Subject: Geared stepper motor for our label feeders

Hello,

We build small labelling machines and rent them to packing firms. They run two shifts in paper dust at up to 40 °C, get wiped with damp cloths, and are rarely treated gently. We need a geared stepper motor to index the feed roll without an encoder, 2,500 a year.

The ratio is 5:1, so that our controller gets 1,000 full steps a turn. At the output we need 5.6 N·m holding, 4 N·m at slow indexing, and 300 rpm under light load. The roll puts 200 N sideways on the middle of the shaft, and a knock can put 200 N along it. Lost motion should stay under 15 arc-minutes. We expect 20,000 hours of running. With the power off, an operator must be able to turn the roll by hand to clear a jam.

The output face is NEMA 23: four 5 mm holes on a 47.14 mm square, a pilot of 38.1 x 1.6 mm, and a shaft of 9.525 mm standing out 25.4 mm. Without its leads the unit must fit a space 70 mm square and 185 mm long, shaft included, and weigh no more than 2 kg. Our two-phase driver gives 2.12 A a phase on 24 to 48 V DC.

Our technicians swap motors on site with hand tools. They must not have to open the gears or lose grease, and any NEMA 23 motor with a 6.35 mm shaft standing out 21 mm should fit.

We aim to pay about €280 each. We know you as a shop that winds small motors and cuts gears, that you cannot grind gear teeth, and that you assemble by hand at the bench.

Regards,
Purchasing, machine rental

The designer's answer:

**What the feed roll asks**

The output needs 5.6 N·m at rest. Through 5:1, with 90% efficiency assumed, the motor must hold 5.6 / (5 × 0.9) = 1.24 N·m, so I design for 1.25. A 1.8° motor then gives 200 × 5 = 1,000 steps. At 300 rpm out, the motor turns at 1,500 rpm. The side load acts 12.7 mm in front of the output face, so it settles the output bearings.

First I ask whether gears are needed at all. My motor needs a 32.5 mm stack for 1.25 N·m. In the same frame, 5.6 N·m would take about 4.5 times that, 146 mm. With 21.5 mm of end caps and 25.4 mm of shaft it is 193 mm long, over the 185 allowed, and it still makes only 200 steps.

An offset gear pair is cheap, but 24 and 120 teeth of module 0.5 put the shafts 36 mm apart. With the 56.4 mm motor on one side and the 61 mm wheel on the other, that is about 95 mm across, in a 70 mm space. A worm turns the corner and can lock when the operator wants to turn the roll. One planetary stage stays in line and does not lock.

**Teeth without grinding**

Sun 24, planets 36 and ring 96 give 1 + 96/24 = 5, and (24 + 96)/3 is whole, so three planets space evenly. At module 0.5 the ring's pitch circle is 48 mm, which leaves room for a 60 mm square case. The sun loads each planet with 1.25 / (3 × 0.006) = 69 N. Over a 12 mm face that is 69 / (12 × 0.5 × 0.34) = 34 MPa at the tooth root, if the planets share evenly. Even one planet carrying it all would see 102 MPa, and hardened teeth endure some 200 when bent both ways. A jam at full speed still has to be worked out.

The price and the lack of tooth grinding both point to straight teeth: hobbed on the sun and planets, broached in the ring. All are hardened for the 20,000 hours. Each tooth is thinned by 0.02 mm, so a mesh has 0.04 mm of play. At the planets' 15 mm radius that is 0.04 / 15 rad, about 9 arc-minutes.

The sun is 42CrMo4 with only its teeth induction hardened, the planets are case-hardened 16MnCr5, and the ring is stainless 420, since its outside is also the case. Each planet runs on a drawn-cup needle bearing and a hardened 6 mm pin. The pin carries 5.6 / (3 × 0.015) = 124 N.

**Holding the output shaft**

Two 6001 bearings side by side in the front flange would be the simplest support. With centres 8 mm apart and the roll's load 24.7 mm beyond the front one, they would see about 820 and 620 N, and their play would tilt the shaft badly. I put one bearing on each side of the planets instead, 37.5 mm apart. The loads fall to 332 N at the front 6001 and 132 N at the rear 6804.

The front bearing locates the shaft. An outward pull goes from shoulder to shoulder, and an inward push goes through two circlips. On the shaft's groove, 200 N over 9.2 mm² is 22 MPa. A wave washer behind the rear bearing takes up play with 50 N.

Cage and output shaft are one piece of stainless 420. The planets enter through side pockets, and both cheeks are reamed in one pass so the pins stand parallel. Where the shaft steps down to 9.525 mm, the side load bends it with 200 × 17.9 / 84.8 = 42 MPa.

**A motor that comes off without the grease**

The sun sits on its own hollow hub, held in the adapter by a sealed 6001 that also closes the grease room. When the motor leaves, the pinion stays. A collar with one M4 screw squeezes the slit hub onto the motor shaft. At 4.2 N·m the screw pulls about 4.2 / (0.2 × 0.004) = 5.2 kN, and with friction of 0.12 the grip is 2 × 0.12 × 5,200 × 0.0032 = 4 N·m, three times what the motor makes. A set screw on the flat would work loose under reversing steps.

The key reaches the screw through a hole closed by an R1/8 plug. A pin, tight in the collar and loose in the hub, keeps the slack collar in place, so its screw can always be turned under that hole. The motor's pilot has 0.1 mm of play in its recess, so the motor centres by its shaft and not in two places at once.

**The motor itself**

It is a hybrid stepper: eight stator poles with six teeth each, and two rotor cups of 50 teeth, half a tooth pitch apart, with an axial magnet between them. The gap is 0.08 mm a side, between a honed bore and a ground rotor. The caps centre in that same bore by their bearing bosses, with 0.03 mm of play, so few errors add up. I estimate 1.25 N·m holding, still to be tested. The shaft is stainless 303, because a magnetic one would short the magnet.

In series each phase has 1.5 Ω, so both give off 2 × 2.12² × 1.5 = 13.5 W at rest while cold, and about 17 W once the copper is at 90 °C. The sides of motor and gearhead have about 0.033 m². At 10 W/m²K the case settles some 50 K above the room.

Eight leads are soldered to a small ring board on the rear insulator, and leave through a grommet. There a tongue on the insulating cup squeezes two rows of leads from 2.8 to 2.4 mm, to keep a tug from the solder, which a pull test has to show.

**What 2,500 a year pays for**

The sheets are stamped: 65 for each stator and 50 for each rotor soon repay their dies. The two caps are thin shells with a ring-shaped room for the winding, so I die cast them in A380 with draft and machine the fits, the joint faces and the screw holes. The insulators, cup and grommet are moulded in PA6.

The adapter and output flange are nearly all bores and threads. A casting would need the same turning, so they start as 60 mm square 6061 bar, whose four sides need no milling. In steel, their estimated 0.43 kg would become about 1.25 kg and take the unit past 2 kg. Bearings, seal, pins, circlips and screws are catalogue parts.

**Closing it by hand**

The motor, pinion with adapter, and carrier with flange are three bench assemblies. The ring goes over the planets, the gears are greased, and four M4 x 45 screws close the case from the front. O-rings seal both joints, and a lip seal with a dust lip runs on the output shaft. The motor slides in, the clamp screw is tightened, and only then the four motor screws, reached along the motor's notched corners.

**Check against the order**

- Ratio and steps: met, 5:1 and 1,000.
- Holding 5.6 N·m and slow running 4 N·m: to be tested. They rest on 1.25 and 0.9 N·m at the motor and 90% efficiency. That spares only 0.4% at rest and about 1% running, so a weaker motor needs a longer stack. The length leaves 19.6 mm for it, but at some 17 g a millimetre the 2 kg limit leaves only about 12 mm.
- 300 rpm: to be tested. I expect about half the running torque there on 48 V, and less on 24 V.
- 200 N sideways and 200 N along the shaft: met. Tripled for its sharp corner, the shaft's 42 MPa is 126, where even soft 420 endures about 200. The groove's 22 MPa compares with a yield of some 345, and the front 6001's 332 N with a static rating of 2.4 kN.
- Lost motion: to be tested. The teeth take 9 of the 15 arc-minutes; needle play and cutting errors come on top, with 0.025 mm left for them at the planets. If their tolerances add up to more, the teeth must be thinned less.
- 20,000 hours: the front 6001, rated 5.1 kN, works out at about 40,000 hours at 300 rpm under both loads. The other bearings, teeth, grease and seal are to be tested.
- Turning by hand with the power off: to be tested. Only magnetic detent and friction resist.
- Size: met, 165.4 mm long and 60 mm square, with labels 0.1 mm proud.
- Mass: 1.8 kg by estimate, to be weighed.
- NEMA 23 faces: met at the motor, and at the output for holes, pilot and shaft. A seal for a 10 mm shaft would thicken the first 2.5 mm and leave only 22.9 mm for a hub, so the seal is an inch size, 3/8 x 7/8 x 1/4, and the shaft's 9.525 mm runs right through it.
- Motor swap with the gears closed: met. The hub's bore ends 22 mm from the motor's face, so a 21 mm shaft fits.
- Driver: matched at 2.12 A.
- 40 °C: to be tested. The case may reach 90 °C at full standing current, so the driver should cut back at rest where it can. That heat burns a hand, and holding 5.6 N·m needs the current, so both labels carry a hot-surface warning, and the manual must ask for cooling down before a wipe or a motor swap. The hazard stays open until the buyer says whether the unit can sit out of reach or needs a guard. How warm the case gets has to be measured.
- Dust and damp cloths: to be tested. The gear room is sealed; the motor's joints and grommet are not, and need sealant if damp gets in. With a hole through the rear cap, only the bearing's shield would close the motor there, so the cap stays solid behind the bearing, 2.9 mm thick, which also saves boring the hole.
- €280: not costed. The single stage, unground teeth, bar stock and catalogue parts serve it.

Two trade-offs remain. The adapter's corners stand behind the output flange's mounting holes, so nuts or heads there need a spanner or short key, in 30.5 mm of room. And the rotor and pinion share three bearings in line, so the motor must settle on its shaft before its screws are tightened.

design.py (build123d, millimetres) builds the pieces and their assembly, and ends with product, the parts list, where each made piece names the folder of its shop programs. Its other words: bodies: what moves as one, the first standing still; joins: how the copies of a body hold; joints: a tree, each at 0 in the pose drawn; couples: gears, screws, belts and cables; cables: drawn only; order: each copy with the way it comes from, and how far; show: about six seconds of the product at work; stands: false if it is held, hung or bolted down; mounted: what a wall, door or bench holds; planet: wheels on a carrier; in_place: wound, tied or threaded where it sits; carries: the load of its use; yearly: how many are made in a year; spec: the ratings, loads, sizes and flows of such a product; drives: what moves each axis; tools: tool points with their payload. Part 1 of 2:

FILE: design.py
"""Geared stepper motor: a NEMA 23 hybrid stepper on a 5:1 inline planetary gearhead.

Every piece is built about its own z axis, with +y toward the top of the unit.
In the assembly that axis lies along x, and x = 0 is the face between motor and adapter.
"""
import math

from build123d import *


# ---------------------------------------------------------------- NEMA 23 face, on the motor and on the output
NEMA_PITCH = 47.14
NEMA_HOLE = 5
NEMA_PILOT = 38.1
NEMA_PILOT_H = 1.6
NEMA_HOLES = [(sx * NEMA_PITCH / 2, sy * NEMA_PITCH / 2) for sx, sy in ((1, 1), (-1, 1), (-1, -1), (1, -1))]

# ---------------------------------------------------------------- holes and fits
LEAD_IN = 0.3  # chamfer on bores, spigots and the mouths of holes
DRILL_ANGLE = 118
M3, M3_PITCH, M3_CLEAR = 3, 0.5, 3.4
M4, M4_PITCH, M4_CLEAR, M4_CBORE = 4, 0.7, 4.5, 7.5
M4_THREAD_DEPTH, M4_DRILL_DEPTH = 10, 12.5
SEAT_FIT = 0.01  # bearing seats: so much tight where the outer ring is fixed, so much loose where it slides under a wave washer
JOURNAL_FIT = 0.005  # k5 under every ball bearing
DOWEL_FIT, PIN_FIT, ROTOR_FIT = 0.02, 0.015, 0.015  # dowels, pins and rotor cups are so much tight
REAM_STOCK = 0.2
UNDERCUT_R, UNDERCUT_DEPTH = 0.5, 0.3  # beside a shoulder, where the grinding wheel runs out

# ---------------------------------------------------------------- motor case
MOTOR_SQ = 56.4
MOTOR_NOTCH = 19.2  # from the axis to the walls of the corner notches
MOTOR_NOTCH_R = 4.4
MOTOR_BEVEL, MOTOR_BEVEL_R = 2, 1.2
REAR_CAP_L, FRONT_CAP_L = 12.5, 9
MOTOR_FLANGE_T, MOTOR_FLANGE_R = 5, 4
CAP_DRAFT, CORE_DRAFT, CAP_FILLET, CAP_EDGE_R = 1.5, 3, 0.8, 0.6
REAR_ROOM_D, REAR_ROOM_DEPTH = 53.2, 9.2
FRONT_ROOM_D, FRONT_ROOM_DEPTH = 52, 5.5
BOSS_D, BOSS_H, BOSS_PLAY = 36.2, 1.5, 0.03  # the bearing boss centres the cap in the stator's bore
SEAT_RELIEF_D, SEAT_RELIEF_H, CAP_HOLE = 17, 0.6, 8.5
TIE_X, TIE_Y, TIE_SCREW_L = 16.3, 25, 45
TIE_HOLES = [(sx * TIE_X, sy * TIE_Y) for sx, sy in ((1, 1), (-1, 1), (-1, -1), (1, -1))]
TIE_NOTCH_W, TIE_NOTCH_DEPTH = 6.4, 2.6
GROMMET_W, GROMMET_L = 8.5, 6.8
CHANNEL_W, CHANNEL_DEPTH = 9.5, 0.4

# ---------------------------------------------------------------- stator and rotor
SHEET = 0.5
STATOR_SHEETS, CUP_SHEETS = 65, 25  # stacks are gauged to their length within half a sheet; thick or thin strip changes the count
STACK_L, ROTOR_CUP_L = STATOR_SHEETS * SHEET, CUP_SHEETS * SHEET
POLES, POLE_TEETH, ROTOR_TEETH = 8, 6, 50
POLE_ANGLES = [(k + 0.5) * 360 / POLES for k in range(POLES)]
SLOT_ANGLES = [k * 360 / POLES for k in range(POLES)]
TOOTH_PITCH = 360 / ROTOR_TEETH
STATOR_BORE, AIR_GAP = 35.5, 0.08  # the bore is honed and the rotor ground
ROTOR_D = STATOR_BORE - 2 * AIR_GAP
SHOE_D, YOKE_D, POLE_W, SLOT_MOUTH = 39.6, 50, 5.5, 1.8
TOOTH_GAP_D, TOOTH_GAP_SINK = 1.3, 0.2  # the round gaps between the teeth, and how far their centres lie in the iron
ROTOR_BORE = 10  # honed through the bonded cup
MAGNET_D, MAGNET_BORE, MAGNET_T, GLUE_LINE = 33.5, 12.2, 3, 0.05
ROTOR_STOP_D, ROTOR_STOP_L = 12, MAGNET_T + 2 * GLUE_LINE  # both cups are pressed up to this collar, so that the magnet bears no load
KEY_W, KEY_L, KEY_IN_SHAFT, KEY_IN_CUP, KEY_PLAY, KEYWAY_R = 3, 10, 1.8, 1.4, 0.02, 0.25  # DIN 6885 A, 3 x 3 x 10
KEY_FLOOR = ROTOR_BORE / 2 - KEY_IN_SHAFT
JIG_HOLE, JIG_CIRCLE_R, JIG_ANGLE = 2.5, 12, 45
MOTOR_SHAFT_D, MOTOR_SHAFT_OUT = 6.35, 21
MOTOR_FLAT_L, FLAT_DEPTH = 15, 0.5
JOURNAL_OVER = 0.5  # the journals stand so far out of their bearings
WAVE = WAVE_OD, WAVE_ID, WAVE_T, WAVE_H = 21.6, 17.8, 0.3, 1.2  # as fitted; 2.06 high when free, which gives 30 N of preload
WAVE_SHIM_T = 0.3  # picked from 0.1 to 0.5 by the stator's gauged length, which keeps the preload within 2 N

# ---------------------------------------------------------------- winding
PLASTIC_DRAFT, PLASTIC_FILLET = 0.55, 0.2
LINER_L, LINER_WALL, LINER_PLAY = 16, 0.64, 0.1
POLE_COVER_T = 0.8
SHIELD_D, SHIELD_H = 37.8, 3.7
RIM_D, RIM_H = 50.4, 4.2
RIM_GAP_W, RIM_GAP_H = 9, 2.6  # the rim dips where the leads cross it
TAB_W, TAB_H, TAB_ANGLES = 3, 0.9, (188, 270, 352)
COIL_ID, COIL_OD, COIL_W, COIL_BUILD, COIL_END_H = 41.4, 48.2, 7.3, 2.8, 2.8
BOARD_OD, BOARD_ID, BOARD_T, BOARD_PLAY = 50.2, 37.6, 1, 0.2
BOARD_GAP = 37  # degrees to each side of the top, where the leads dive to the grommet
BOARD_NOTCH_W, BOARD_NOTCH_D, BOARD_CORNER_R = 3.3, 48, 0.5
PAD_CIRCLE_R, PAD_FIRST, PAD_STEP = 22.7, 45, 30  # four lead pads a side, in degrees from the top; the leads run inside this circle
TAIL_HOLE, TAIL_HOLE_AT, TAIL_PAD_AT = 2, 9, 16  # so many degrees past a lead's pad, its winding's end comes up, and is soldered
B_START, A_START, A_END, B_END = (1, 0), (1, 1), (-1, 0), (-1, 1)  # the side of the ring, and the layer in which the two leads lie
CUP_ID, CUP_STEP_ID, CUP_WALL, CUP_H = 50.7, 48.6, 0.7, 8.9
GROMMET_WING, GROMMET_PLAY = 10.5, 0.2
GROMMET_IN, GROMMET_BACK, GROMMET_TOP = (RIM_D + GROMMET_PLAY) / 2, CUP_ID / 2 + CUP_WALL + 0.1, MOTOR_SQ / 2 - 0.1
GROMMET_H = GROMMET_L - GROMMET_PLAY
LEAD_D, LEAD_BEND_R, WIRE_D, SPLICE_D = 1.4, 4.8, 0.4, 3.2
TONGUE_W, TONGUE_T, LEAD_SQUEEZE = 4 * LEAD_D, 1, 0.4  # strain relief: two rows of four leads between grommet and tongue
WINDOW_W, WINDOW_H = TONGUE_W + 0.2, 2 * LEAD_D - LEAD_SQUEEZE
WINDOW_FLOOR = GROMMET_L - TONGUE_T - WINDOW_H

# ---------------------------------------------------------------- gearhead case
CASE_SQ, CASE_D = 60, 80
ADAPTER_L, ADAPTER_SQUARE_L, NECK_D = 42.5, 27.5, 70
RING_L, RING_D, RING_BEVEL = 30.5, 68.5, 0.8
RING_NOTCH, RING_NOTCH_R = 19, 5.2
FLANGE_T = 13
PLUG_AT, PLUG_OFFSET = 8.7, 9
PLUG_D, PLUG_PITCH, PLUG_L, PLUG_KEY = 9.728, 0.907, 8, 5  # DIN 906, R1/8; its taper thread is drawn parallel
PLUG_DRILL, PLUG_THREAD_DEPTH, PLUG_MOUTH = 8.8, 11, 10.7
RECESS_D, RECESS_DEPTH = 38.2, 2.5  # loose on the motor's pilot
CLAMP_ROOM_D, CLAMP_ROOM_DEPTH, WEB_BORE = 32, 17, 26  # the collar passes the web on its pinion
GEAR_ROOM_D, CAGE_GAP = 45, 0.8  # round the planet cage, and in front of it
SPIGOT_D, SPIGOT_L, SPIGOT_PLAY, SPIGOT_END_GAP = 51, 5, 0.02, 0.2
SEAL_D, SEAL_W, SEAL_SUNK = 22.225, 6.35, 0.3  # 3/8 x 7/8 x 1/4 inch, so that it runs on the output shaft's own diameter
SEAL_LEAD_L, SEAL_STOP_D = 0.9, 20  # length of the lead-in in the bore; the circlip passes the seal's stop
OUT_RELIEF_D, OUT_RELIEF_L = 24, 0.6  # only the outer ring touches the flange's shoulder
ORING_ID, ORING_CORD, ORING_GROOVE_D, ORING_GROOVE_W = 48, 1.5, 48.7, 2
RING_MOUTH_D, RING_MOUTH_L = 52, 0.9  # the O-ring slides in over this cone, and its groove begins where the cone ends
LOBE_X, LOBE_Y = 15, 25  # screws and dowels run through the lobes beside the ring's notches
CASE_HOLES = [(LOBE_X, LOBE_Y), (-LOBE_Y, LOBE_X), (-LOBE_X, -LOBE_Y), (LOBE_Y, -LOBE_X)]
DOWEL_HOLES = [(-LOBE_X, LOBE_Y), (LOBE_X, -LOBE_Y)]
CASE_SCREW_L, CASE_CBORE_DEPTH = 45, 6
DOWEL_D, DOWEL_L, DOWEL_SEATED, DOWEL_PLAY = 3, 10, 6, 0.1  # pressed into adapter and flange; they clock the ring
DOWEL_DEPTH, DOWEL_DRILL_DEPTH = 6.5, 7.5
MOTOR_SCREW_L, LOCK_WASHER_OD, LOCK_WASHER_ID, LOCK_WASHER_T = 14, 7, 4.1, 1.2
LABEL_T, LABEL_R = 0.1, 1.2
MOTOR_LABEL, GEAR_LABEL = (25.5, 26), (22, 25)  # along the axis, across

# ---------------------------------------------------------------- gears
MODULE, PRESSURE_ANGLE, THINNING = 0.5, 20, 0.02  # 0.04 of backlash a mesh: about 9 arc-minutes at the output
SUN_TEETH, PLANET_TEETH = 24, 36
RING_TEETH = SUN_TEETH + 2 * PLANET_TEETH
RATIO = 1 + RING_TEETH / SUN_TEETH
PIN_CIRCLE_R = MODULE * (SUN_TEETH + PLANET_TEETH) / 2
PLANET_ANGLES = (90, 210, 330)
PLANET_W, MESH_W = 12, 13
PIN_D, PIN_L = 6, 24
PIN_SEATED, REAM_SHORT, PUNCH_HOLE = 4.2, 0.5, 4  # the pins are tight in both cheeks, and stop on a floor in the front one; a punch reaches them through it
NEEDLE_OD, NEEDLE_L, NEEDLE_D, NEEDLES, NEEDLE_CUP_WALL = 10, 9, 1.5, 12, 0.5  # HK0609
THRUST_OD, THRUST_T, PLANET_END_PLAY = 12, 0.5, 0.2
POCKET_W, POCKET_L, POCKET_R, POCKET_FLOOR = 23, PLANET_W + 2 * THRUST_T + PLANET_END_PLAY, 3.2, 3.6  # the planets go in from the side
CARRIER_D, FRONT_CHEEK_T, REAR_CHEEK_T = 43, 5.2, PIN_L - POCKET_L - PIN_SEATED
SUN_ROOM_D, SUN_ROOM_PAST = 15, 0.8  # past the pockets: the sun ends 1.2 short of the floor, twice what sizes and bearing play add up to
SHOULDER_D, CARRIER_SHOULDER_L, PINION_SHOULDER_L = 16, 4, 2
REAR_SHOULDER_D, REAR_SHOULDER_L = 22, 1
HUB_D, HUB_RELIEF_D, HUB_BORE_DEPTH, HUB_SLIT_L, SLIT_W, PINION_NECK_D = 10, 11.5, 19, 14, 1, 9.6
HUB_PLAY = 0.02  # F7 on the motor shaft
COLLAR_D, COLLAR_W, COLLAR_PLAY, COLLAR_SEAT, CLAMP_SCREW_L = 25.6, 10, 0.02, 3.5, 12
COLLAR_PIN_D, COLLAR_PIN_L, COLLAR_PIN_PLAY = 2.5, 8, 0.2  # tight in the collar and loose in the hub, it keeps the slack collar in place, slit over slit
COLLAR_PIN_AT, COLLAR_PIN_TOP, COLLAR_PIN_SPOT_D = 2, 11.8, 5  # off centre, so that the collar fits one way round only; pressed flush with its spot face
BALANCE_D, BALANCE_FLOOR = 7, 4.5
OUT_SHAFT_D, OUT_SHAFT_L = 9.525, 25.4  # NEMA 23 output, 3/8 x 1 inch
OUT_FLAT_L = 19

# ---------------------------------------------------------------- bearings and rings
MOTOR_BEARING = MOTOR_BORE, MOTOR_SEAT, MOTOR_BEARING_W = 8, 22, 7  # 608
GEAR_BEARING = GEAR_BORE, GEAR_SEAT, GEAR_BEARING_W = 12, 28, 8  # 6001: one locates the pinion and closes the grease room there, one locates the carrier
CARRIER_BEARING = CARRIER_BORE, CARRIER_SEAT, CARRIER_BEARING_W = 20, 32, 7  # 6804, behind the planets; its outer ring slides in the adapter
PRELOAD = PRELOAD_OD, PRELOAD_ID, PRELOAD_T, PRELOAD_H = 31.6, 26.4, 0.4, 1.6  # wave washer as fitted; 3.02 high when free, which puts 50 N on both of the carrier's bearings
PRELOAD_SHIM_ID, PRELOAD_SHIM_T = 22, 0.5  # DIN 988, 22 x 32: a steel floor for that washer
SHAFT_CLIP_T, SHAFT_GROOVE_D, SHAFT_GROOVE_W, CLIP_EDGE = 1, 11.5, 1.1, 1.2  # DIN 471, 12 x 1
BORE_CLIP_T, BORE_GROOVE_D, BORE_GROOVE_W = 1.2, 29.4, 1.3  # DIN 472, 28 x 1.2
SHIM_OD, SHIM_T = 18, 0.5  # picked at assembly to fill the gap between the output bearing's inner ring and its circlip

# ---------------------------------------------------------------- stations along x
AXIS_HEIGHT = CASE_SQ / 2
X_STACK_FRONT = -FRONT_CAP_L
X_STACK_REAR = X_STACK_FRONT - STACK_L
X_ROTOR_STOP = (X_STACK_FRONT + X_STACK_REAR - ROTOR_STOP_L) / 2
X_REAR_CUP, X_FRONT_CUP = X_ROTOR_STOP - ROTOR_CUP_L, X_ROTOR_STOP + ROTOR_STOP_L
X_KEYS = (X_REAR_CUP + ROTOR_CUP_L / 2, X_FRONT_CUP + ROTOR_CUP_L / 2)
X_FRONT_BEARING = X_STACK_FRONT - 0.5
X_REAR_BEARING = X_STACK_REAR - 0.5 - MOTOR_BEARING_W
X_MOTOR_SHAFT = X_REAR_BEARING - JOURNAL_OVER
X_PINION = 3
X_INPUT_BEARING = 20
X_RING = ADAPTER_L
X_MESH = X_RING + SPIGOT_L + SPIGOT_END_GAP
X_PLANET = X_MESH + (MESH_W - PLANET_W) / 2
X_POCKET = X_PLANET - (POCKET_L - PLANET_W) / 2
X_CARRIER = X_POCKET - REAR_CHEEK_T - REAR_SHOULDER_L - CARRIER_BEARING_W
X_OUTPUT_BEARING = X_POCKET + POCKET_L + FRONT_CHEEK_T + CARRIER_SHOULDER_L
X_FLANGE = X_RING + RING_L
X_FACE = X_FLANGE + FLANGE_T
X_SEAL = X_FACE + NEMA_PILOT_H - SEAL_SUNK
X_TIP = X_FACE + OUT_SHAFT_L

# ---------------------------------------------------------------- the same stations, measured in each piece
FRONT_SEAT_FLOOR = X_FRONT_BEARING + MOTOR_BEARING_W - X_STACK_FRONT
REAR_SEAT_FLOOR = X_STACK_REAR - X_REAR_BEARING + WAVE_H + WAVE_SHIM_T
MOTOR_SHAFT_L = MOTOR_SHAFT_OUT - X_MOTOR_SHAFT
CORE_FROM, CORE_TO = JOURNAL_OVER + MOTOR_BEARING_W, X_FRONT_BEARING - X_MOTOR_SHAFT
STOP_FROM, STOP_TO = X_ROTOR_STOP - X_MOTOR_SHAFT, X_FRONT_CUP - X_MOTOR_SHAFT
KEYS_AT = [x - X_MOTOR_SHAFT for x in X_KEYS]
JOURNAL_TO = CORE_TO + MOTOR_BEARING_W + JOURNAL_OVER
HUB_L = PLUG_AT + COLLAR_W / 2 - X_PINION
HUB_PIN_AT = PLUG_AT + COLLAR_PIN_AT - X_PINION
PINION_GROOVE_TO = X_INPUT_BEARING - X_PINION
PINION_SEAT_FROM = PINION_GROOVE_TO - SHAFT_GROOVE_W - CLIP_EDGE
PINION_SEAT_TO = PINION_GROOVE_TO + GEAR_BEARING_W
SUN_FROM = X_MESH - 0.3 - X_PINION
PINION_L = SUN_FROM + MESH_W
POCKET_FROM = X_POCKET - X_CARRIER
CAGE_FROM, CAGE_TO = POCKET_FROM - REAR_CHEEK_T, POCKET_FROM + POCKET_L + FRONT_CHEEK_T
SUN_ROOM_DEPTH = POCKET_FROM + POCKET_L + SUN_ROOM_PAST
CARRIER_SEAT_FROM = X_OUTPUT_BEARING - X_CARRIER
CARRIER_GROOVE_FROM = CARRIER_SEAT_FROM + GEAR_BEARING_W + SHIM_T
CARRIER_SEAT_TO = CARRIER_GROOVE_FROM + SHAFT_GROOVE_W + CLIP_EDGE
CARRIER_L = X_TIP - X_CARRIER
ADAPTER_GROOVE_FROM = X_INPUT_BEARING + GEAR_BEARING_W
PRELOAD_FLOOR = X_CARRIER - PRELOAD_H - PRELOAD_SHIM_T
GEAR_ROOM_AT = X_CARRIER + CARRIER_BEARING_W
FLANGE_BOSS_L = X_FLANGE - X_CARRIER - CAGE_TO - CAGE_GAP
FLANGE_GROOVE_FROM = X_OUTPUT_BEARING - BORE_GROOVE_W - X_FLANGE
FLANGE_SHOULDER = X_OUTPUT_BEARING + GEAR_BEARING_W - X_FLANGE
SEAL_FLOOR = X_SEAL - SEAL_W - X_FLANGE
MESH_FROM = X_MESH - X_RING

UP = (Align.CENTER, Align.CENTER, Align.MIN)
DOWN = (Align.CENTER, Align.CENTER, Align.MAX)


# ================================================================ shared features
def polar(radius, degrees):
    return radius * math.cos(math.radians(degrees)), radius * math.sin(math.radians(degrees))


def slope(degrees):
    return math.tan(math.radians(degrees))


def turned(*points):
    """A half section from (diameter, z) points, to be revolved about z."""
    with BuildSketch(Plane.XZ) as section:
        Polygon(*[(d / 2, z) for d, z in points], align=None)
    return section.sketch


def drilled(d, depth, drill=None, drill_depth=None):
    """A hole along -z with a chamfered mouth. If blind, it ends in the point of its drill, which runs on past a tap or reamer."""
    points = [(0, 0), (d + 2 * LEAD_IN, 0), (d, -LEAD_IN), (d, -depth)]
    if drill:
        points += [(drill, -depth), (drill, -drill_depth)] if drill < d else []
        points += [(0, points[-1][1] - drill / 2 / slope(DRILL_ANGLE / 2))]
    else:
        points += [(0, -depth)]
    with BuildPart() as hole:
        revolve(turned(*points), Axis.Z)
    return hole.part


def undercut(d, middle):
    """The section of a round-bottomed groove in a journal of diameter d."""
    with BuildSketch(Plane.XZ) as groove:
        with Locations((d / 2 - UNDERCUT_DEPTH + 2 * UNDERCUT_R, middle)):
            SlotOverall(4 * UNDERCUT_R, 2 * UNDERCUT_R)
    return groove.sketch


def tapped_m4():
    return drilled(M4, M4_THREAD_DEPTH, M4 - M4_PITCH, M4_DRILL_DEPTH)


def dowel_seat():
    return drilled(DOWEL_D - DOWEL_FIT, DOWEL_DEPTH, DOWEL_D - REAM_STOCK, DOWEL_DRILL_DEPTH)


def on_top(points, z):
    return [Location((x, y, z)) for x, y in points]


def underneath(points, z):
    return [Location((x, y, z), (180, 0, 0)) for x, y in points]


def turns(angles):
    return [Location((0, 0, 0), (0, 0, a)) for a in angles]


def corner_notches(wall, radius):
    """The four corner notches that let a key reach the flange screws."""
    with BuildSketch() as notches:
        with GridLocations(2 * wall + CASE_SQ / 2, 2 * wall + CASE_SQ / 2, 2, 2):
            RectangleRounded(CASE_SQ / 2, CASE_SQ / 2, radius)
    return notches.sketch


def motor_outline():
    with BuildSketch() as outline:
        Rectangle(MOTOR_SQ, MOTOR_SQ)
        add(corner_notches(MOTOR_NOTCH, MOTOR_NOTCH_R), mode=Mode.SUBTRACT)
        chamfer([v for v in outline.vertices() if max(abs(v.X), abs(v.Y)) > MOTOR_SQ / 2 - 0.01], MOTOR_BEVEL)
        fillet([v for v in outline.vertices() if max(abs(v.X), abs(v.Y)) > MOTOR_SQ / 2 - MOTOR_BEVEL - 0.01], MOTOR_BEVEL_R)
    return outline.sketch


def drafted_outline(wide_at, narrow_at):
    """The motor's outline between two heights, with the die's draft."""
    with BuildPart() as body:
        with BuildSketch(Plane.XY.offset(wide_at)):
            add(motor_outline())
        with BuildSketch(Plane.XY.offset(narrow_at)):
            add(motor_outline())
            offset(amount=-abs(narrow_at - wide_at) * slope(CAP_DRAFT))
        loft(ruled=True)
    return body.part


def tooth_flank(teeth, root, tip, thicker):
    """(radius, degrees from the tooth's middle) along an involute flank."""
    pitch = MODULE * teeth / 2
    base = pitch * math.cos(math.radians(PRESSURE_ANGLE))
    involute = lambda r: math.tan(math.acos(base / r)) - math.acos(base / r)
    half = (math.pi * MODULE / 2 + thicker) / (2 * pitch) + involute(pitch)
    start = max(root, base)
    return [(r, math.degrees(half - involute(r))) for r in (start + (tip - start) * k / 4 for k in range(5))]


def gear_outline(teeth, root, tip, thicker, turn=0):
    # the hob's round root is drawn with corners
    flank, step = tooth_flank(teeth, root, tip, thicker), 360 / teeth
    foot, crest = flank[0][1], flank[-1][1]
    with BuildSketch() as outline:
        with BuildLine():
            for a in (turn + k * step for k in range(teeth)):
                for side in (-1, 1):
                    Spline([polar(r, a + side * w) for r, w in flank])
                    if flank[0][0] > root:
                        Line(polar(root, a + side * foot), polar(flank[0][0], a + side * foot))
                ThreePointArc(polar(tip, a - crest), polar(tip, a), polar(tip, a + crest))
                ThreePointArc(polar(root, a + foot), polar(root, a + step / 2), polar(root, a + step - foot))
        make_face()
    return outline.sketch


def tip_d(teeth):
    return MODULE * (teeth + 2)


def spur_outline(teeth):
    return gear_outline(teeth, MODULE * (teeth / 2 - 1.25), tip_d(teeth) / 2, -THINNING)


RING_BORE, RING_ROOT_D = MODULE * (RING_TEETH - 2), MODULE * (RING_TEETH + 2.5)


# ================================================================ motor
def winding_room(d, depth):
    """The ring-shaped room in a cap, between its wall and its bearing boss."""
    lean = 2 * depth * slope(CORE_DRAFT)
    with BuildPart() as room:
        revolve(turned((BOSS_D, 0), (d, 0), (d - lean, depth), (BOSS_D + lean, depth)), Axis.Z)
        fillet(room.edges().group_by(Axis.Z)[-1], CAP_FILLET)
    return room.part


def cap_pilot():
    d = STATOR_BORE - BOSS_PLAY
    return turned((0, 0), (d, 0), (d, LEAD_IN - BOSS_H), (d - 2 * LEAD_IN, -BOSS_H), (0, -BOSS_H))


def cap_bore(floor, end=None):
    """Seat for a 608 bearing; only its outer ring touches the floor. Without an end, the cap stays solid behind it."""
    seat, relief = MOTOR_SEAT + SEAT_FIT, floor + SEAT_RELIEF_H
    hole = [(CAP_HOLE, relief), (CAP_HOLE, end), (0, end)] if end else [(0, relief)]
    return turned((0, -BOSS_H), (seat + 2 * LEAD_IN, -BOSS_H), (seat, LEAD_IN - BOSS_H), (seat, floor), (SEAT_RELIEF_D, floor),
                  (SEAT_RELIEF_D, relief), *hole)


def rear_cap_outside():
    """z = 0 lies on the stack. A shallow channel runs back from the grommet."""
    with BuildPart() as outside:
        add(drafted_outline(0, REAR_CAP_L))
        fillet(outside.edges().group_by(Axis.Z)[-1], CAP_EDGE_R)
        with BuildSketch(Plane.XZ.offset(CHANNEL_DEPTH - MOTOR_SQ / 2).rotated((CAP_DRAFT, 0, 0))):
            with Locations((0, REAR_CAP_L + 1)):
                Trapezoid(CHANNEL_W, REAR_CAP_L + 1 - GROMMET_L + CHANNEL_DEPTH, 90 - CAP_DRAFT, rotation=180, align=(Align.CENTER, Align.MIN))
        extrude(amount=-2, mode=Mode.SUBTRACT)
    return outside.part


def rear_cap_shell():
    """The faces of the rear cap that stay as cast."""
    with BuildPart() as shell:
        add(rear_cap_outside())
        add(winding_room(REAR_ROOM_D, REAR_ROOM_DEPTH), mode=Mode.SUBTRACT)
        with BuildSketch(Plane.XZ.offset(-MOTOR_SQ / 2)):  # notch for the grommet
            Trapezoid(GROMMET_W + 2 * GROMMET_L * slope(CORE_DRAFT), GROMMET_L, 90 - CORE_DRAFT, align=(Align.CENTER, Align.MIN))
        extrude(amount=4, mode=Mode.SUBTRACT)
    return shell.part


def make_rear_cap():
    with BuildPart() as cap:
        add(rear_cap_shell())
        revolve(cap_pilot(), Axis.Z)
        revolve(cap_bore(REAR_SEAT_FLOOR), Axis.Z, mode=Mode.SUBTRACT)
        with Locations(underneath(TIE_HOLES, 0)):
            add(drilled(M3, REAR_CAP_L), mode=Mode.SUBTRACT)
    return cap.part


def front_cap_shell():
    """The faces of the front cap that stay as cast; the die parts at the back of the flange."""
    back = FRONT_CAP_L - MOTOR_FLANGE_T
    with BuildPart() as shell:
        with BuildSketch(Plane.XY.offset(back)):
            RectangleRounded(MOTOR_SQ, MOTOR_SQ, MOTOR_FLANGE_R)
        extrude(amount=MOTOR_FLANGE_T, taper=CAP_DRAFT)
        add(drafted_outline(back, 0))
        add(winding_room(FRONT_ROOM_D, FRONT_ROOM_DEPTH), mode=Mode.SUBTRACT)
    return shell.part


def make_front_cap():
    top = FRONT_CAP_L + NEMA_PILOT_H
    with BuildPart() as cap:
        add(front_cap_shell())
        revolve(cap_pilot(), Axis.Z)
        revolve(turned((0, FRONT_CAP_L), (NEMA_PILOT, FRONT_CAP_L), (NEMA_PILOT, top - LEAD_IN), (NEMA_PILOT - 2 * LEAD_IN, top), (0, top)), Axis.Z)
        revolve(cap_bore(FRONT_SEAT_FLOOR, top), Axis.Z, mode=Mode.SUBTRACT)
        with Locations(on_top(NEMA_HOLES, FRONT_CAP_L)):
            Hole(NEMA_HOLE / 2, MOTOR_FLANGE_T)
        with Locations(on_top(TIE_HOLES, FRONT_CAP_L)):
            Hole(M3_CLEAR / 2)
        with BuildSketch(Plane.XY.offset(FRONT_CAP_L)):  # the tie screws' heads lie in notches that are open to the edge
            with Locations([(x, y + math.copysign(TIE_NOTCH_W / 2, y)) for x, y in TIE_HOLES]):
                SlotCenterToCenter(TIE_NOTCH_W, TIE_NOTCH_W, rotation=90)
        extrude(amount=-TIE_NOTCH_DEPTH, mode=Mode.SUBTRACT)
    return cap.part


STATOR_GAP_ANGLES = [a + (k - (POLE_TEETH - 2) / 2) * TOOTH_PITCH for a in POLE_ANGLES for k in range(POLE_TEETH - 1)]
STACK_HOLES = TIE_HOLES + [(y, x) for x, y in TIE_HOLES]  # eight, so that sheets can be stacked a quarter turn apart


def make_stator_lamination():
    with BuildPart() as sheet:
        with BuildSketch():
            add(motor_outline())
            Circle(YOKE_D / 2, mode=Mode.SUBTRACT)
            with Locations(turns(POLE_ANGLES)):  # pole necks
                Rectangle(YOKE_D / 2 + 1, POLE_W, align=(Align.MIN, Align.CENTER))
            Circle(SHOE_D / 2)
            Circle(STATOR_BORE / 2, mode=Mode.SUBTRACT)
            with Locations(turns(SLOT_ANGLES)):  # the winding needle passes here
                Rectangle(SHOE_D / 2 + 1, SLOT_MOUTH, align=(Align.MIN, Align.CENTER), mode=Mode.SUBTRACT)
            with Locations([polar(STATOR_BORE / 2 + TOOTH_GAP_SINK, a) for a in STATOR_GAP_ANGLES]):
                Circle(TOOTH_GAP_D / 2, mode=Mode.SUBTRACT)
            with Locations(STACK_HOLES):
                Circle(M3_CLEAR / 2, mode=Mode.SUBTRACT)
        extrude(amount=SHEET)
    return sheet.part


def make_rotor_lamination(stock=0, honing=0):
    """The keyway lies a quarter of a pitch off the teeth, so that a cup that is turned over stands half a tooth from the other.
    The two holes take the pins of the bonding jig, and show which way up a cup lies."""
    with BuildPart() as sheet:
        with BuildSketch():
            Circle(ROTOR_D / 2 + stock)
            Circle(ROTOR_BORE / 2 - honing, mode=Mode.SUBTRACT)
            RectangleRounded(ROTOR_BORE / 2 + KEY_IN_CUP, KEY_W + KEY_PLAY, KEYWAY_R, align=(Align.MAX, Align.CENTER), mode=Mode.SUBTRACT)
            with PolarLocations(JIG_CIRCLE_R, 2, JIG_ANGLE):
                Circle(JIG_HOLE / 2, mode=Mode.SUBTRACT)
            with PolarLocations(ROTOR_D / 2 - TOOTH_GAP_SINK, ROTOR_TEETH, TOOTH_PITCH / 4):
                Circle(TOOTH_GAP_D / 2, mode=Mode.SUBTRACT)
        extrude(amount=SHEET)
    return sheet.part


def make_motor_shaft():
    """A ground seat and a keyway for each rotor cup, on either side of the collar that carries the magnet."""
    journal, core, c = MOTOR_BORE + JOURNAL_FIT, ROTOR_BORE + ROTOR_FIT, LEAD_IN
    with BuildPart() as shaft:
        revolve(turned((0, 0), (journal - 2 * c, 0), (journal, c), (journal, CORE_FROM), (core - 2 * c, CORE_FROM), (core, CORE_FROM + c),
                       (core, STOP_FROM), (ROTOR_STOP_D, STOP_FROM), (ROTOR_STOP_D, STOP_TO), (core, STOP_TO),
                       (core, CORE_TO - c), (core - 2 * c, CORE_TO), (journal, CORE_TO), (journal, JOURNAL_TO - c), (journal - 2 * c, JOURNAL_TO),
                       (MOTOR_SHAFT_D, JOURNAL_TO), (MOTOR_SHAFT_D, MOTOR_SHAFT_L - c), (MOTOR_SHAFT_D - 2 * c, MOTOR_SHAFT_L), (0, MOTOR_SHAFT_L)), Axis.Z)
        for middle in (STOP_FROM - UNDERCUT_R, STOP_TO + UNDERCUT_R):
            revolve(undercut(ROTOR_BORE, middle), Axis.Z, mode=Mode.SUBTRACT)
        with BuildSketch(Plane.YZ.offset(-KEY_FLOOR)):
            with Locations([(0, z) for z in KEYS_AT]):
                SlotOverall(KEY_L, KEY_W, rotation=90)
        extrude(amount=-KEY_W, mode=Mode.SUBTRACT)
        with Locations((FLAT_DEPTH - MOTOR_SHAFT_D / 2, 0, MOTOR_SHAFT_L)):  # the hub grips the round beside the flat, at any angle
            Box(MOTOR_SHAFT_D, MOTOR_SHAFT_D, MOTOR_FLAT_L, align=(Align.MAX, Align.CENTER, Align.MAX), mode=Mode.SUBTRACT)
    return shaft.part


def pole_blades(width, top, draft, reach=RIM_D / 2 + 1, angles=POLE_ANGLES, edge=0):
    """Radial blades from the liner's end up to top; width holds at z = 0, and grows downward by the draft."""
    half = lambda z: width / 2 - z * slope(draft)
    with BuildPart() as blade:
        with BuildSketch(Plane.YZ.offset(STATOR_BORE / 2)) as section:
            Polygon((-half(-LINER_L), -LINER_L), (half(-LINER_L), -LINER_L), (half(top), top), (-half(top), top), align=None)
            if edge:
                fillet(section.vertices().group_by(Axis.Y)[-1], edge)
        extrude(amount=reach - STATOR_BORE / 2)
    return [place * blade.part for place in turns(angles)]


def liner_plug():
    """What the insulator fills of the eight slots, with the rooms for the coils still solid."""
    lean, inner, outer = 2 * LINER_L * slope(PLASTIC_DRAFT), SHOE_D + 2 * LINER_PLAY, YOKE_D - 2 * LINER_PLAY
    with BuildPart() as plug:
        revolve(turned((inner + lean, -LINER_L), (outer - lean, -LINER_L), (outer, 0), (inner, 0)), Axis.Z)
        add(pole_blades(POLE_W + 2 * LINER_PLAY, 0, PLASTIC_DRAFT), mode=Mode.SUBTRACT)
    return plug.part


def make_slot_insulator():
    """One half of the slot lining, with the end walls that keep the coils in place; z = 0 lies on the stack."""
    lean = lambda z: 2 * z * slope(PLASTIC_DRAFT)
    top, inset = RIM_H + TAB_H, 2 * (LINER_PLAY + LINER_WALL)
    inner, outer = SHOE_D + inset, YOKE_D - inset
    with BuildPart() as rooms:
        revolve(turned((inner + lean(LINER_L), -LINER_L), (outer - lean(LINER_L), -LINER_L), (outer + lean(top), top), (inner - lean(top), top)), Axis.Z)
        add(pole_blades(POLE_W + inset, POLE_COVER_T, PLASTIC_DRAFT, edge=LINER_WALL), mode=Mode.SUBTRACT)
    with BuildPart() as above_rim:  # three tabs stay, and key the connection ring
        with Locations((0, 0, RIM_H)):
            Cylinder(RIM_D, TAB_H, align=UP)
        with Locations(turns(TAB_ANGLES)):
            Box(RIM_D, TAB_W, top, align=(Align.MIN, Align.CENTER, Align.MIN), mode=Mode.SUBTRACT)
    with BuildPart() as insulator:
        add(liner_plug())
        middle = (inner + outer) / 2
        revolve(turned((SHIELD_D, 0), (RIM_D, 0), (RIM_D - lean(top), top), (middle, top), (middle, SHIELD_H), (SHIELD_D + lean(SHIELD_H), SHIELD_H)), Axis.Z)
        add(rooms.part, mode=Mode.SUBTRACT)
        add(above_rim.part, mode=Mode.SUBTRACT)
        add(pole_blades(SLOT_MOUTH + LINER_WALL, top, -PLASTIC_DRAFT, middle / 2, SLOT_ANGLES), mode=Mode.SUBTRACT)
        with Locations((0, middle / 2, RIM_GAP_H)):
            Box(RIM_GAP_W, RIM_D, top, align=(Align.CENTER, Align.MIN, Align.MIN), mode=Mode.SUBTRACT)
    return insulator.part


def make_coil():
    """Two wires wound together round the pole that points to +x."""
    inside = STACK_L + 2 * POLE_COVER_T
    with BuildPart() as coil:
        with BuildSketch(Plane.YZ):
            RectangleRounded(COIL_W + 2 * COIL_BUILD, inside + 2 * COIL_END_H, COIL_BUILD)
            RectangleRounded(COIL_W, inside, LINER_WALL, mode=Mode.SUBTRACT)
        extrude(amount=COIL_OD / 2)
        Cylinder(COIL_OD / 2, 2 * inside, mode=Mode.INTERSECT)
        Cylinder(COIL_ID / 2, 2 * inside, mode=Mode.SUBTRACT)
    return coil.part


def pad_angle(end, winding, further=0):
    """Where a lead's pad lies on the connection ring. The lower layer of leads ends first, and of each layer the outer lead."""
    side, upper = end
    return 90 - side * (PAD_FIRST + PAD_STEP * (2 * upper + 1 - winding) + further)


def make_connection_ring():
    """Copper on the top only, and bare holes: the underside insulates the joints from the wires that cross below."""
    with BuildPart() as board:
        with BuildSketch() as outline:
            Circle(BOARD_OD / 2)
            Circle(BOARD_ID / 2, mode=Mode.SUBTRACT)
            Polygon((0, 0), polar(BOARD_OD, 90 - BOARD_GAP), polar(BOARD_OD, 90 + BOARD_GAP), align=None, mode=Mode.SUBTRACT)
            with Locations([Location(polar(BOARD_NOTCH_D / 2, a), a) for a in TAB_ANGLES]):
                Rectangle(BOARD_NOTCH_W, BOARD_NOTCH_W, align=(Align.MIN, Align.CENTER), mode=Mode.SUBTRACT)
            fillet([v for v in outline.vertices() if BOARD_NOTCH_D < 2 * v.center().length < BOARD_NOTCH_D + 0.5], BOARD_CORNER_R)
            with Locations([polar(PAD_CIRCLE_R, pad_angle(end, winding, TAIL_HOLE_AT)) for end in (A_START, A_END, B_START, B_END) for winding in (0, 1)]):
                Circle(TAIL_HOLE / 2, mode=Mode.SUBTRACT)
        extrude(amount=BOARD_T)
    return board.part


def cup_skin(wall):
    """The stepped inside of the insulating cup, or with its wall the outside."""
    lean = lambda z: 2 * z * slope(PLASTIC_DRAFT)
    step, top = RIM_H + BOARD_T + BOARD_PLAY + wall, CUP_H - CUP_WALL + wall
    wide, narrow = CUP_ID + 2 * wall, CUP_STEP_ID + 2 * wall
    with BuildSketch(Plane.XZ) as skin:
        Polygon(*[(d / 2, z) for d, z in ((0, 0), (wide, 0), (wide - lean(step), step), (narrow, step), (narrow - lean(top - step), top), (0, top))], align=None)
        fillet([v for v in skin.vertices() if v.X > 1 and v.Y > 1], PLASTIC_FILLET)
    return skin.sketch


def make_insulating_cup():
    """Covers the solder joints; its step lies over the connection ring's edge. The rear cap presses its tongue onto the leads."""
    wall_in, wall_out, under = CUP_STEP_ID / 2 - 0.2, CUP_STEP_ID / 2 + CUP_WALL, GROMMET_L - TONGUE_T
    with BuildPart() as cup:
        revolve(cup_skin(CUP_WALL), Axis.Z)
        revolve(cup_skin(0), Axis.Z, mode=Mode.SUBTRACT)
        Hole(BOARD_ID / 2)
        with BuildSketch():  # gap for the grommet
            with Locations((0, CUP_ID / 2)):
                Rectangle(GROMMET_WING + 0.4, 8)
        extrude(amount=GROMMET_L + 0.2, taper=PLASTIC_DRAFT, mode=Mode.SUBTRACT)
        with BuildSketch(Plane.YZ) as tongue:
            Polygon((wall_in, under), (GROMMET_TOP, under), (GROMMET_TOP, GROMMET_L), (wall_out, GROMMET_L),
                    (wall_out, CUP_H - CUP_WALL / 2), (wall_in, CUP_H - CUP_WALL / 2), align=None)
            fillet(tongue.vertices().group_by(Axis.Y)[0], PLASTIC_FILLET)
        extrude(amount=TONGUE_W / 2, both=True)
    return cup.part


def grommet_window():
    """Open to the rear, so that the soldered leads are laid in; it widens inward."""
    with BuildPart() as window:
        with BuildSketch(Plane.XZ.offset(-GROMMET_TOP)):
            with Locations((0, WINDOW_FLOOR)):
                RectangleRounded(WINDOW_W, GROMMET_L, LEAD_D / 2, align=(Align.CENTER, Align.MIN))
        extrude(amount=4, taper=-PLASTIC_DRAFT)
    return window.part


def make_grommet():
    """Fills the rear cap's notch; its wings lie between the cap's wall and the insulator's rim."""
    with BuildPart() as grommet:
        with BuildSketch():
            Circle(GROMMET_BACK)
            Rectangle(GROMMET_WING, MOTOR_SQ, align=(Align.CENTER, Align.MIN), mode=Mode.INTERSECT)
            Rectangle(GROMMET_W - GROMMET_PLAY, GROMMET_TOP, align=(Align.CENTER, Align.MIN))
            Circle(GROMMET_IN, mode=Mode.SUBTRACT)
        extrude(amount=GROMMET_H)
        add(grommet_window(), mode=Mode.SUBTRACT)
    return grommet.part


# ================================================================ gearhead
def o_ring_groove(start):
    """Squeezes the cord by 23 %, and is filled to 77 %."""
    end = start + ORING_GROOVE_W
    return turned((ORING_GROOVE_D, start), (SPIGOT_D, start), (SPIGOT_D, end), (ORING_GROOVE_D, end))


def make_adapter():
    """z = 0 takes the motor: NEMA 23 pilot recess and four M4 holes."""
    c, end, spigot, seat, sliding = LEAD_IN, ADAPTER_L + SPIGOT_L, SPIGOT_D - SPIGOT_PLAY, GEAR_SEAT - SEAT_FIT, CARRIER_SEAT + SEAT_FIT
    with BuildPart() as adapter:
        revolve(turned((0, 0), (CASE_D, 0), (CASE_D, ADAPTER_SQUARE_L), (NECK_D, ADAPTER_SQUARE_L + (CASE_D - NECK_D) / 2), (NECK_D, ADAPTER_L - c),
                       (NECK_D - 2 * c, ADAPTER_L), (spigot, ADAPTER_L), (spigot, end - c), (spigot - 2 * c, end), (0, end)), Axis.Z)
        revolve(o_ring_groove(ADAPTER_L + RING_MOUTH_L), Axis.Z, mode=Mode.SUBTRACT)
        Box(CASE_SQ, CASE_SQ, end, align=UP, mode=Mode.INTERSECT)
        revolve(turned((0, 0), (RECESS_D + 2 * c, 0), (RECESS_D, c), (RECESS_D, RECESS_DEPTH), (CLAMP_ROOM_D, RECESS_DEPTH),
                       (CLAMP_ROOM_D, CLAMP_ROOM_DEPTH), (WEB_BORE, CLAMP_ROOM_DEPTH), (WEB_BORE, X_INPUT_BEARING), (seat, X_INPUT_BEARING),
                       (seat, PRELOAD_FLOOR - c), (seat + 2 * c, PRELOAD_FLOOR), (sliding, PRELOAD_FLOOR),
                       (sliding, GEAR_ROOM_AT - c), (sliding + 2 * c, GEAR_ROOM_AT), (GEAR_ROOM_D, GEAR_ROOM_AT), (GEAR_ROOM_D, end - c),
                       (GEAR_ROOM_D + 2 * c, end), (0, end)), Axis.Z, mode=Mode.SUBTRACT)
        with Locations((0, 0, ADAPTER_GROOVE_FROM)):
            Cylinder(BORE_GROOVE_D / 2, BORE_GROOVE_W, align=UP, mode=Mode.SUBTRACT)
        with Locations(underneath(NEMA_HOLES, 0) + on_top(CASE_HOLES, ADAPTER_L)):
            add(tapped_m4(), mode=Mode.SUBTRACT)
        with Locations(on_top(DOWEL_HOLES, ADAPTER_L)):
            add(dowel_seat(), mode=Mode.SUBTRACT)
        with Locations(Location((-PLUG_OFFSET, CASE_SQ / 2, PLUG_AT), (-90, 0, 0))):  # the key reaches the clamp screw through here
            CounterSinkHole(PLUG_D / 2, PLUG_MOUTH / 2, PLUG_THREAD_DEPTH, 90)
            Cylinder(PLUG_DRILL / 2, CASE_SQ / 2, align=DOWN, mode=Mode.SUBTRACT)
    return adapter.part


def make_ring_gear():
    b, mesh_to = RING_BEVEL, MESH_FROM + MESH_W
    with BuildPart() as ring:
        revolve(turned((RING_MOUTH_D, 0), (RING_D - 2 * b, 0), (RING_D, b), (RING_D, RING_L - b), (RING_D - 2 * b, RING_L), (RING_MOUTH_D, RING_L),
                       (SPIGOT_D, RING_L - RING_MOUTH_L), (SPIGOT_D, mesh_to), (RING_BORE - 1, mesh_to), (RING_BORE - 1, MESH_FROM),
                       (SPIGOT_D, MESH_FROM), (SPIGOT_D, RING_MOUTH_L)), Axis.Z)
        Box(CASE_SQ, CASE_SQ, RING_L, align=UP, mode=Mode.INTERSECT)
        extrude(corner_notches(RING_NOTCH, RING_NOTCH_R), RING_L, mode=Mode.SUBTRACT)
        with Locations(on_top(CASE_HOLES, RING_L)):
            Hole(M4_CLEAR / 2)
        with Locations(underneath(DOWEL_HOLES, 0) + on_top(DOWEL_HOLES, RING_L)):
            add(drilled(DOWEL_D + DOWEL_PLAY, DOWEL_DEPTH, DOWEL_D + DOWEL_PLAY), mode=Mode.SUBTRACT)
        extrude(gear_outline(RING_TEETH, RING_BORE / 2, RING_ROOT_D / 2, THINNING, 180 / RING_TEETH), RING_L, mode=Mode.SUBTRACT)
    return ring.part


def make_output_flange():
    """z = 0 lies on the ring gear; the front is a NEMA 23 face."""
    c, top, spigot, seat = LEAD_IN, FLANGE_T + NEMA_PILOT_H, SPIGOT_D - SPIGOT_PLAY, GEAR_SEAT - SEAT_FIT
    with BuildPart() as flange:
        revolve(turned((seat + 2 * c, -FLANGE_BOSS_L), (spigot - 2 * c, -FLANGE_BOSS_L), (spigot, c - FLANGE_BOSS_L), (spigot, 0),
                       (CASE_D, 0), (CASE_D, FLANGE_T), (NEMA_PILOT, FLANGE_T), (NEMA_PILOT, top - c), (NEMA_PILOT - 2 * c, top),
                       (SEAL_D + 2 * c, top), (SEAL_D, top - SEAL_LEAD_L), (SEAL_D, SEAL_FLOOR), (SEAL_STOP_D, SEAL_FLOOR),
                       (SEAL_STOP_D, FLANGE_SHOULDER + OUT_RELIEF_L), (OUT_RELIEF_D, FLANGE_SHOULDER + OUT_RELIEF_L),
                       (OUT_RELIEF_D, FLANGE_SHOULDER), (seat, FLANGE_SHOULDER), (seat, c - FLANGE_BOSS_L)), Axis.Z)
        revolve(o_ring_groove(-RING_MOUTH_L - ORING_GROOVE_W), Axis.Z, mode=Mode.SUBTRACT)
        Box(CASE_SQ, CASE_SQ, 2 * top, mode=Mode.INTERSECT)
        with Locations((0, 0, FLANGE_GROOVE_FROM)):
            Cylinder(BORE_GROOVE_D / 2, BORE_GROOVE_W, align=UP, mode=Mode.SUBTRACT)
        with Locations(on_top(NEMA_HOLES, FLANGE_T)):
            add(drilled(NEMA_HOLE, FLANGE_T), mode=Mode.SUBTRACT)
        with Locations(on_top(CASE_HOLES, FLANGE_T)):
            CounterBoreHole(M4_CLEAR / 2, M4_CBORE / 2, CASE_CBORE_DEPTH)
        with Locations(underneath(DOWEL_HOLES, 0)):
            add(dowel_seat(), mode=Mode.SUBTRACT)
    return flange.part


def make_sun_pinion():
    """The sun on a hollow, slit hub; the neck behind the teeth lets the hob run out."""
    c, seat, shoulder_to = LEAD_IN, GEAR_BORE + JOURNAL_FIT, PINION_SEAT_TO + PINION_SHOULDER_L
    groove_from = PINION_GROOVE_TO - SHAFT_GROOVE_W
    with BuildPart() as pinion:
        revolve(turned((0, 0), (HUB_D - 2 * c, 0), (HUB_D, c), (HUB_D, HUB_L), (HUB_RELIEF_D, HUB_L), (HUB_RELIEF_D, PINION_SEAT_FROM - c),
                       (seat, PINION_SEAT_FROM), (seat, groove_from), (SHAFT_GROOVE_D, groove_from), (SHAFT_GROOVE_D, PINION_GROOVE_TO),
                       (seat, PINION_GROOVE_TO), (seat, PINION_SEAT_TO), (SHOULDER_D, PINION_SEAT_TO), (SHOULDER_D, SUN_FROM), (0, SUN_FROM)), Axis.Z)
        revolve(undercut(GEAR_BORE, PINION_SEAT_TO - UNDERCUT_R), Axis.Z, mode=Mode.SUBTRACT)
        with BuildSketch(Plane.XZ):
            with Locations((PINION_NECK_D / 2, shoulder_to)):
                RectangleRounded(SHOULDER_D, SUN_FROM - shoulder_to, UNDERCUT_R, align=(Align.MIN, Align.MIN))
        revolve(axis=Axis.Z, mode=Mode.SUBTRACT)
        with BuildSketch(Plane.XY.offset(SUN_FROM)):
            add(spur_outline(SUN_TEETH))
        extrude(amount=MESH_W)
        tip = tip_d(SUN_TEETH)
        revolve(turned((tip + c, PINION_L - 1.5 * c), (tip + c, PINION_L), (tip - 2 * c, PINION_L)), Axis.Z, mode=Mode.SUBTRACT)
        with Locations(underneath([(0, 0)], 0)):
            add(drilled(MOTOR_SHAFT_D + HUB_PLAY, HUB_BORE_DEPTH, MOTOR_SHAFT_D - REAM_STOCK, HUB_BORE_DEPTH + 1), mode=Mode.SUBTRACT)
        Box(SHOULDER_D, SLIT_W, HUB_SLIT_L, align=UP, mode=Mode.SUBTRACT)
        with Locations(Location((0, 0, HUB_PIN_AT), (-90, 0, 0))):  # for the collar's pin
            Cylinder((COLLAR_PIN_D + COLLAR_PIN_PLAY) / 2, HUB_D, align=UP, mode=Mode.SUBTRACT)
    return pinion.part


def make_clamp_collar():
    """Slit on one side; the pocket opposite the screw's head balances it."""
    c, bore, w = LEAD_IN, HUB_D + COLLAR_PLAY, COLLAR_W / 2
    with BuildPart() as collar:
        revolve(turned((bore + 2 * c, -w), (COLLAR_D - 2 * c, -w), (COLLAR_D, c - w), (COLLAR_D, w - c), (COLLAR_D - 2 * c, w),
                       (bore + 2 * c, w), (bore, w - c), (bore, c - w)), Axis.Z)
        Box(COLLAR_D, SLIT_W, COLLAR_W, align=(Align.MAX, Align.CENTER, Align.CENTER), mode=Mode.SUBTRACT)
        with Locations(Location((-PLUG_OFFSET, 0, 0), (-90, 0, 0))):
            Cylinder(M4 / 2, COLLAR_D, mode=Mode.SUBTRACT)
            Cylinder(M4_CLEAR / 2, COLLAR_D, align=UP, mode=Mode.SUBTRACT)
            with Locations((0, 0, COLLAR_SEAT)):
                Cylinder(M4_CBORE / 2, COLLAR_D, align=UP, mode=Mode.SUBTRACT)
        with Locations(Location((PLUG_OFFSET, -BALANCE_FLOOR, 0), (90, 0, 0))):
            Cylinder(BALANCE_D / 2, COLLAR_D, align=UP, mode=Mode.SUBTRACT)
        with Locations(Location((0, COLLAR_PIN_TOP, COLLAR_PIN_AT), (-90, 0, 0))):
            Cylinder(COLLAR_PIN_SPOT_D / 2, COLLAR_D, align=UP, mode=Mode.SUBTRACT)
            add(drilled(COLLAR_PIN_D - PIN_FIT, COLLAR_PIN_TOP), mode=Mode.SUBTRACT)
    return collar.part

def make_planet():
    c, bore, tip = LEAD_IN, NEEDLE_OD - SEAT_FIT, tip_d(PLANET_TEETH)
    with BuildPart() as planet:
        extrude(spur_outline(PLANET_TEETH), PLANET_W)
        revolve(turned((bore + 2 * c, 0), (tip - 2 * c, 0), (tip + c, 1.5 * c), (tip + c, PLANET_W - 1.5 * c), (tip - 2 * c, PLANET_W),
                       (bore + 2 * c, PLANET_W), (bore, PLANET_W - c), (bore, c)), Axis.Z, mode=Mode.INTERSECT)
    return planet.part


PIN_HOLES = [polar(PIN_CIRCLE_R, a) for a in PLANET_ANGLES]


def make_carrier_shaft():
    """Planet cage and output shaft in one, with a bearing on each side of the cage; z = 0 is the end of the rear journal."""
    c, rear, seat, groove_to = LEAD_IN, CARRIER_BORE + JOURNAL_FIT, GEAR_BORE + JOURNAL_FIT, CARRIER_GROOVE_FROM + SHAFT_GROOVE_W
    with BuildPart() as pocket:
        with BuildSketch(Plane.YZ.offset(POCKET_FLOOR)):
            with Locations((0, POCKET_FROM)):
                RectangleRounded(POCKET_W, POCKET_L, POCKET_R, align=(Align.CENTER, Align.MIN))
        extrude(amount=CARRIER_D / 2)
    with BuildPart() as carrier:
        revolve(turned((0, 0), (rear - 2 * c, 0), (rear, c), (rear, CARRIER_BEARING_W), (REAR_SHOULDER_D, CARRIER_BEARING_W), (REAR_SHOULDER_D, CAGE_FROM),
                       (CARRIER_D - 2 * c, CAGE_FROM), (CARRIER_D, CAGE_FROM + c), (CARRIER_D, CAGE_TO - c), (CARRIER_D - 2 * c, CAGE_TO), (SHOULDER_D, CAGE_TO),
                       (SHOULDER_D, CARRIER_SEAT_FROM), (seat, CARRIER_SEAT_FROM), (seat, CARRIER_GROOVE_FROM), (SHAFT_GROOVE_D, CARRIER_GROOVE_FROM),
                       (SHAFT_GROOVE_D, groove_to), (seat, groove_to), (seat, CARRIER_SEAT_TO - c), (seat - 2 * c, CARRIER_SEAT_TO),
                       (OUT_SHAFT_D, CARRIER_SEAT_TO),
                       (OUT_SHAFT_D, CARRIER_L - 2 * c), (OUT_SHAFT_D - 4 * c, CARRIER_L), (0, CARRIER_L)), Axis.Z)
        for d, middle in ((CARRIER_BORE, CARRIER_BEARING_W - UNDERCUT_R), (GEAR_BORE, CARRIER_SEAT_FROM + UNDERCUT_R)):
            revolve(undercut(d, middle), Axis.Z, mode=Mode.SUBTRACT)
        with Locations(underneath([(0, 0)], 0)):
            add(drilled(SUN_ROOM_D, SUN_ROOM_DEPTH), mode=Mode.SUBTRACT)
        with Locations(turns(PLANET_ANGLES)):
            add(pocket.part, mode=Mode.SUBTRACT)
        with Locations(underneath(PIN_HOLES, CAGE_FROM)):  # reamed through the rear cheek and into the front one in one pass
            add(drilled(PIN_D - PIN_FIT, PIN_L - REAM_SHORT), mode=Mode.SUBTRACT)
            Cylinder((PIN_D - REAM_STOCK) / 2, PIN_L, align=DOWN, mode=Mode.SUBTRACT)
            Cylinder(PUNCH_HOLE / 2, CAGE_TO - CAGE_FROM, align=DOWN, mode=Mode.SUBTRACT)
        with Locations((0, FLAT_DEPTH - OUT_SHAFT_D / 2, CARRIER_L)):
            Box(OUT_SHAFT_D, OUT_SHAFT_D, OUT_FLAT_L, align=(Align.CENTER, Align.MAX, Align.MAX), mode=Mode.SUBTRACT)
    return carrier.part


# ================================================================ bought parts
def make_washer(outer, inner, thickness):
    with BuildPart() as washer:
        Cylinder(outer / 2, thickness, align=UP)
        Hole(inner / 2)
    return washer.part


def ball_track(bore, outer, width, play=0):
    """The room that a ball bearing's balls sweep."""
    with BuildPart() as track:
        with Locations((0, 0, width / 2)):
            Torus((bore + outer) / 4, 0.14 * (outer - bore) + play)
    return track.part


def make_inner_ring(bore, outer, width):
    with BuildPart() as ring:
        Cylinder((bore + 0.32 * (outer - bore)) / 2, width, align=UP)
        Hole(bore / 2)
        add(ball_track(bore, outer, width, 0.02), mode=Mode.SUBTRACT)
    return ring.part


def make_outer_ring(bore, outer, width):
    # balls, cage and seals are one solid with this ring
    seal, land, sunk = bore + 0.32 * (outer - bore) + 0.1, bore + 0.7 * (outer - bore), 0.3
    with BuildPart() as ring:
        revolve(turned((seal, sunk), (land, sunk), (land, 0), (outer, 0), (outer, width), (land, width), (land, width - sunk), (seal, width - sunk)), Axis.Z)
        add(ball_track(bore, outer, width))
    return ring.part


def make_cap_screw(length, head=7, key=3):
    """ISO 4762, M4."""
    with BuildPart() as screw:
        revolve(turned((0, -length), (M4 - 0.9, -length), (M4, 0.48 - length), (M4, 0), (head, 0), (head, M4 - 0.4), (head - 0.7, M4), (0, M4)), Axis.Z)
        with BuildSketch(Plane.XY.offset(M4)):
            RegularPolygon(key / 2, 6, major_radius=False)
        extrude(amount=-2.2, mode=Mode.SUBTRACT)
    return screw.part


def make_tie_screw(head=6, height=2.4):
    """DIN 7985, M3."""
    with BuildPart() as screw:
        revolve(turned((0, -TIE_SCREW_L), (M3 - 0.7, -TIE_SCREW_L), (M3, 0.36 - TIE_SCREW_L), (M3, 0), (head, 0), (head, height), (0, height)), Axis.Z)
        fillet(screw.edges().filter_by(GeomType.CIRCLE).sort_by(Axis.Z)[-1], 1.2)
        with BuildSketch(Plane.XY.offset(height)):
            Rectangle(3, 0.7)
            Rectangle(0.7, 3)
        extrude(amount=-1.4, mode=Mode.SUBTRACT)
    return screw.part


def make_lock_washer():
    with BuildPart() as washer:
        add(make_washer(LOCK_WASHER_OD, LOCK_WASHER_ID, LOCK_WASHER_T))
        with Locations(Location((LOCK_WASHER_OD / 2, 0, LOCK_WASHER_T / 2), (30, 0, 0))):  # the slanting split
            Box(LOCK_WASHER_OD / 2, 0.25, 4 * LOCK_WASHER_T, mode=Mode.SUBTRACT)
    return washer.part


def make_wave_washer(outer, inner, thickness, height):
    wave = (height - thickness) / 2
    rims = [Edge.make_spline([(*polar(d / 2, a), wave + wave * math.cos(math.radians(3 * a))) for a in range(0, 360, 10)], periodic=True) for d in (inner, outer)]
    with BuildPart() as washer:
        extrude(Face.make_surface_from_curves(*rims), amount=thickness, dir=(0, 0, 1))
    return washer.part


def make_key(edge=0.2):
    with BuildPart() as key:
        with BuildSketch():
            SlotOverall(KEY_L, KEY_W)
        extrude(amount=KEY_W)
        chamfer(key.faces().sort_by(Axis.Z)[0].edges() + key.faces().sort_by(Axis.Z)[-1].edges(), edge)
    return key.part
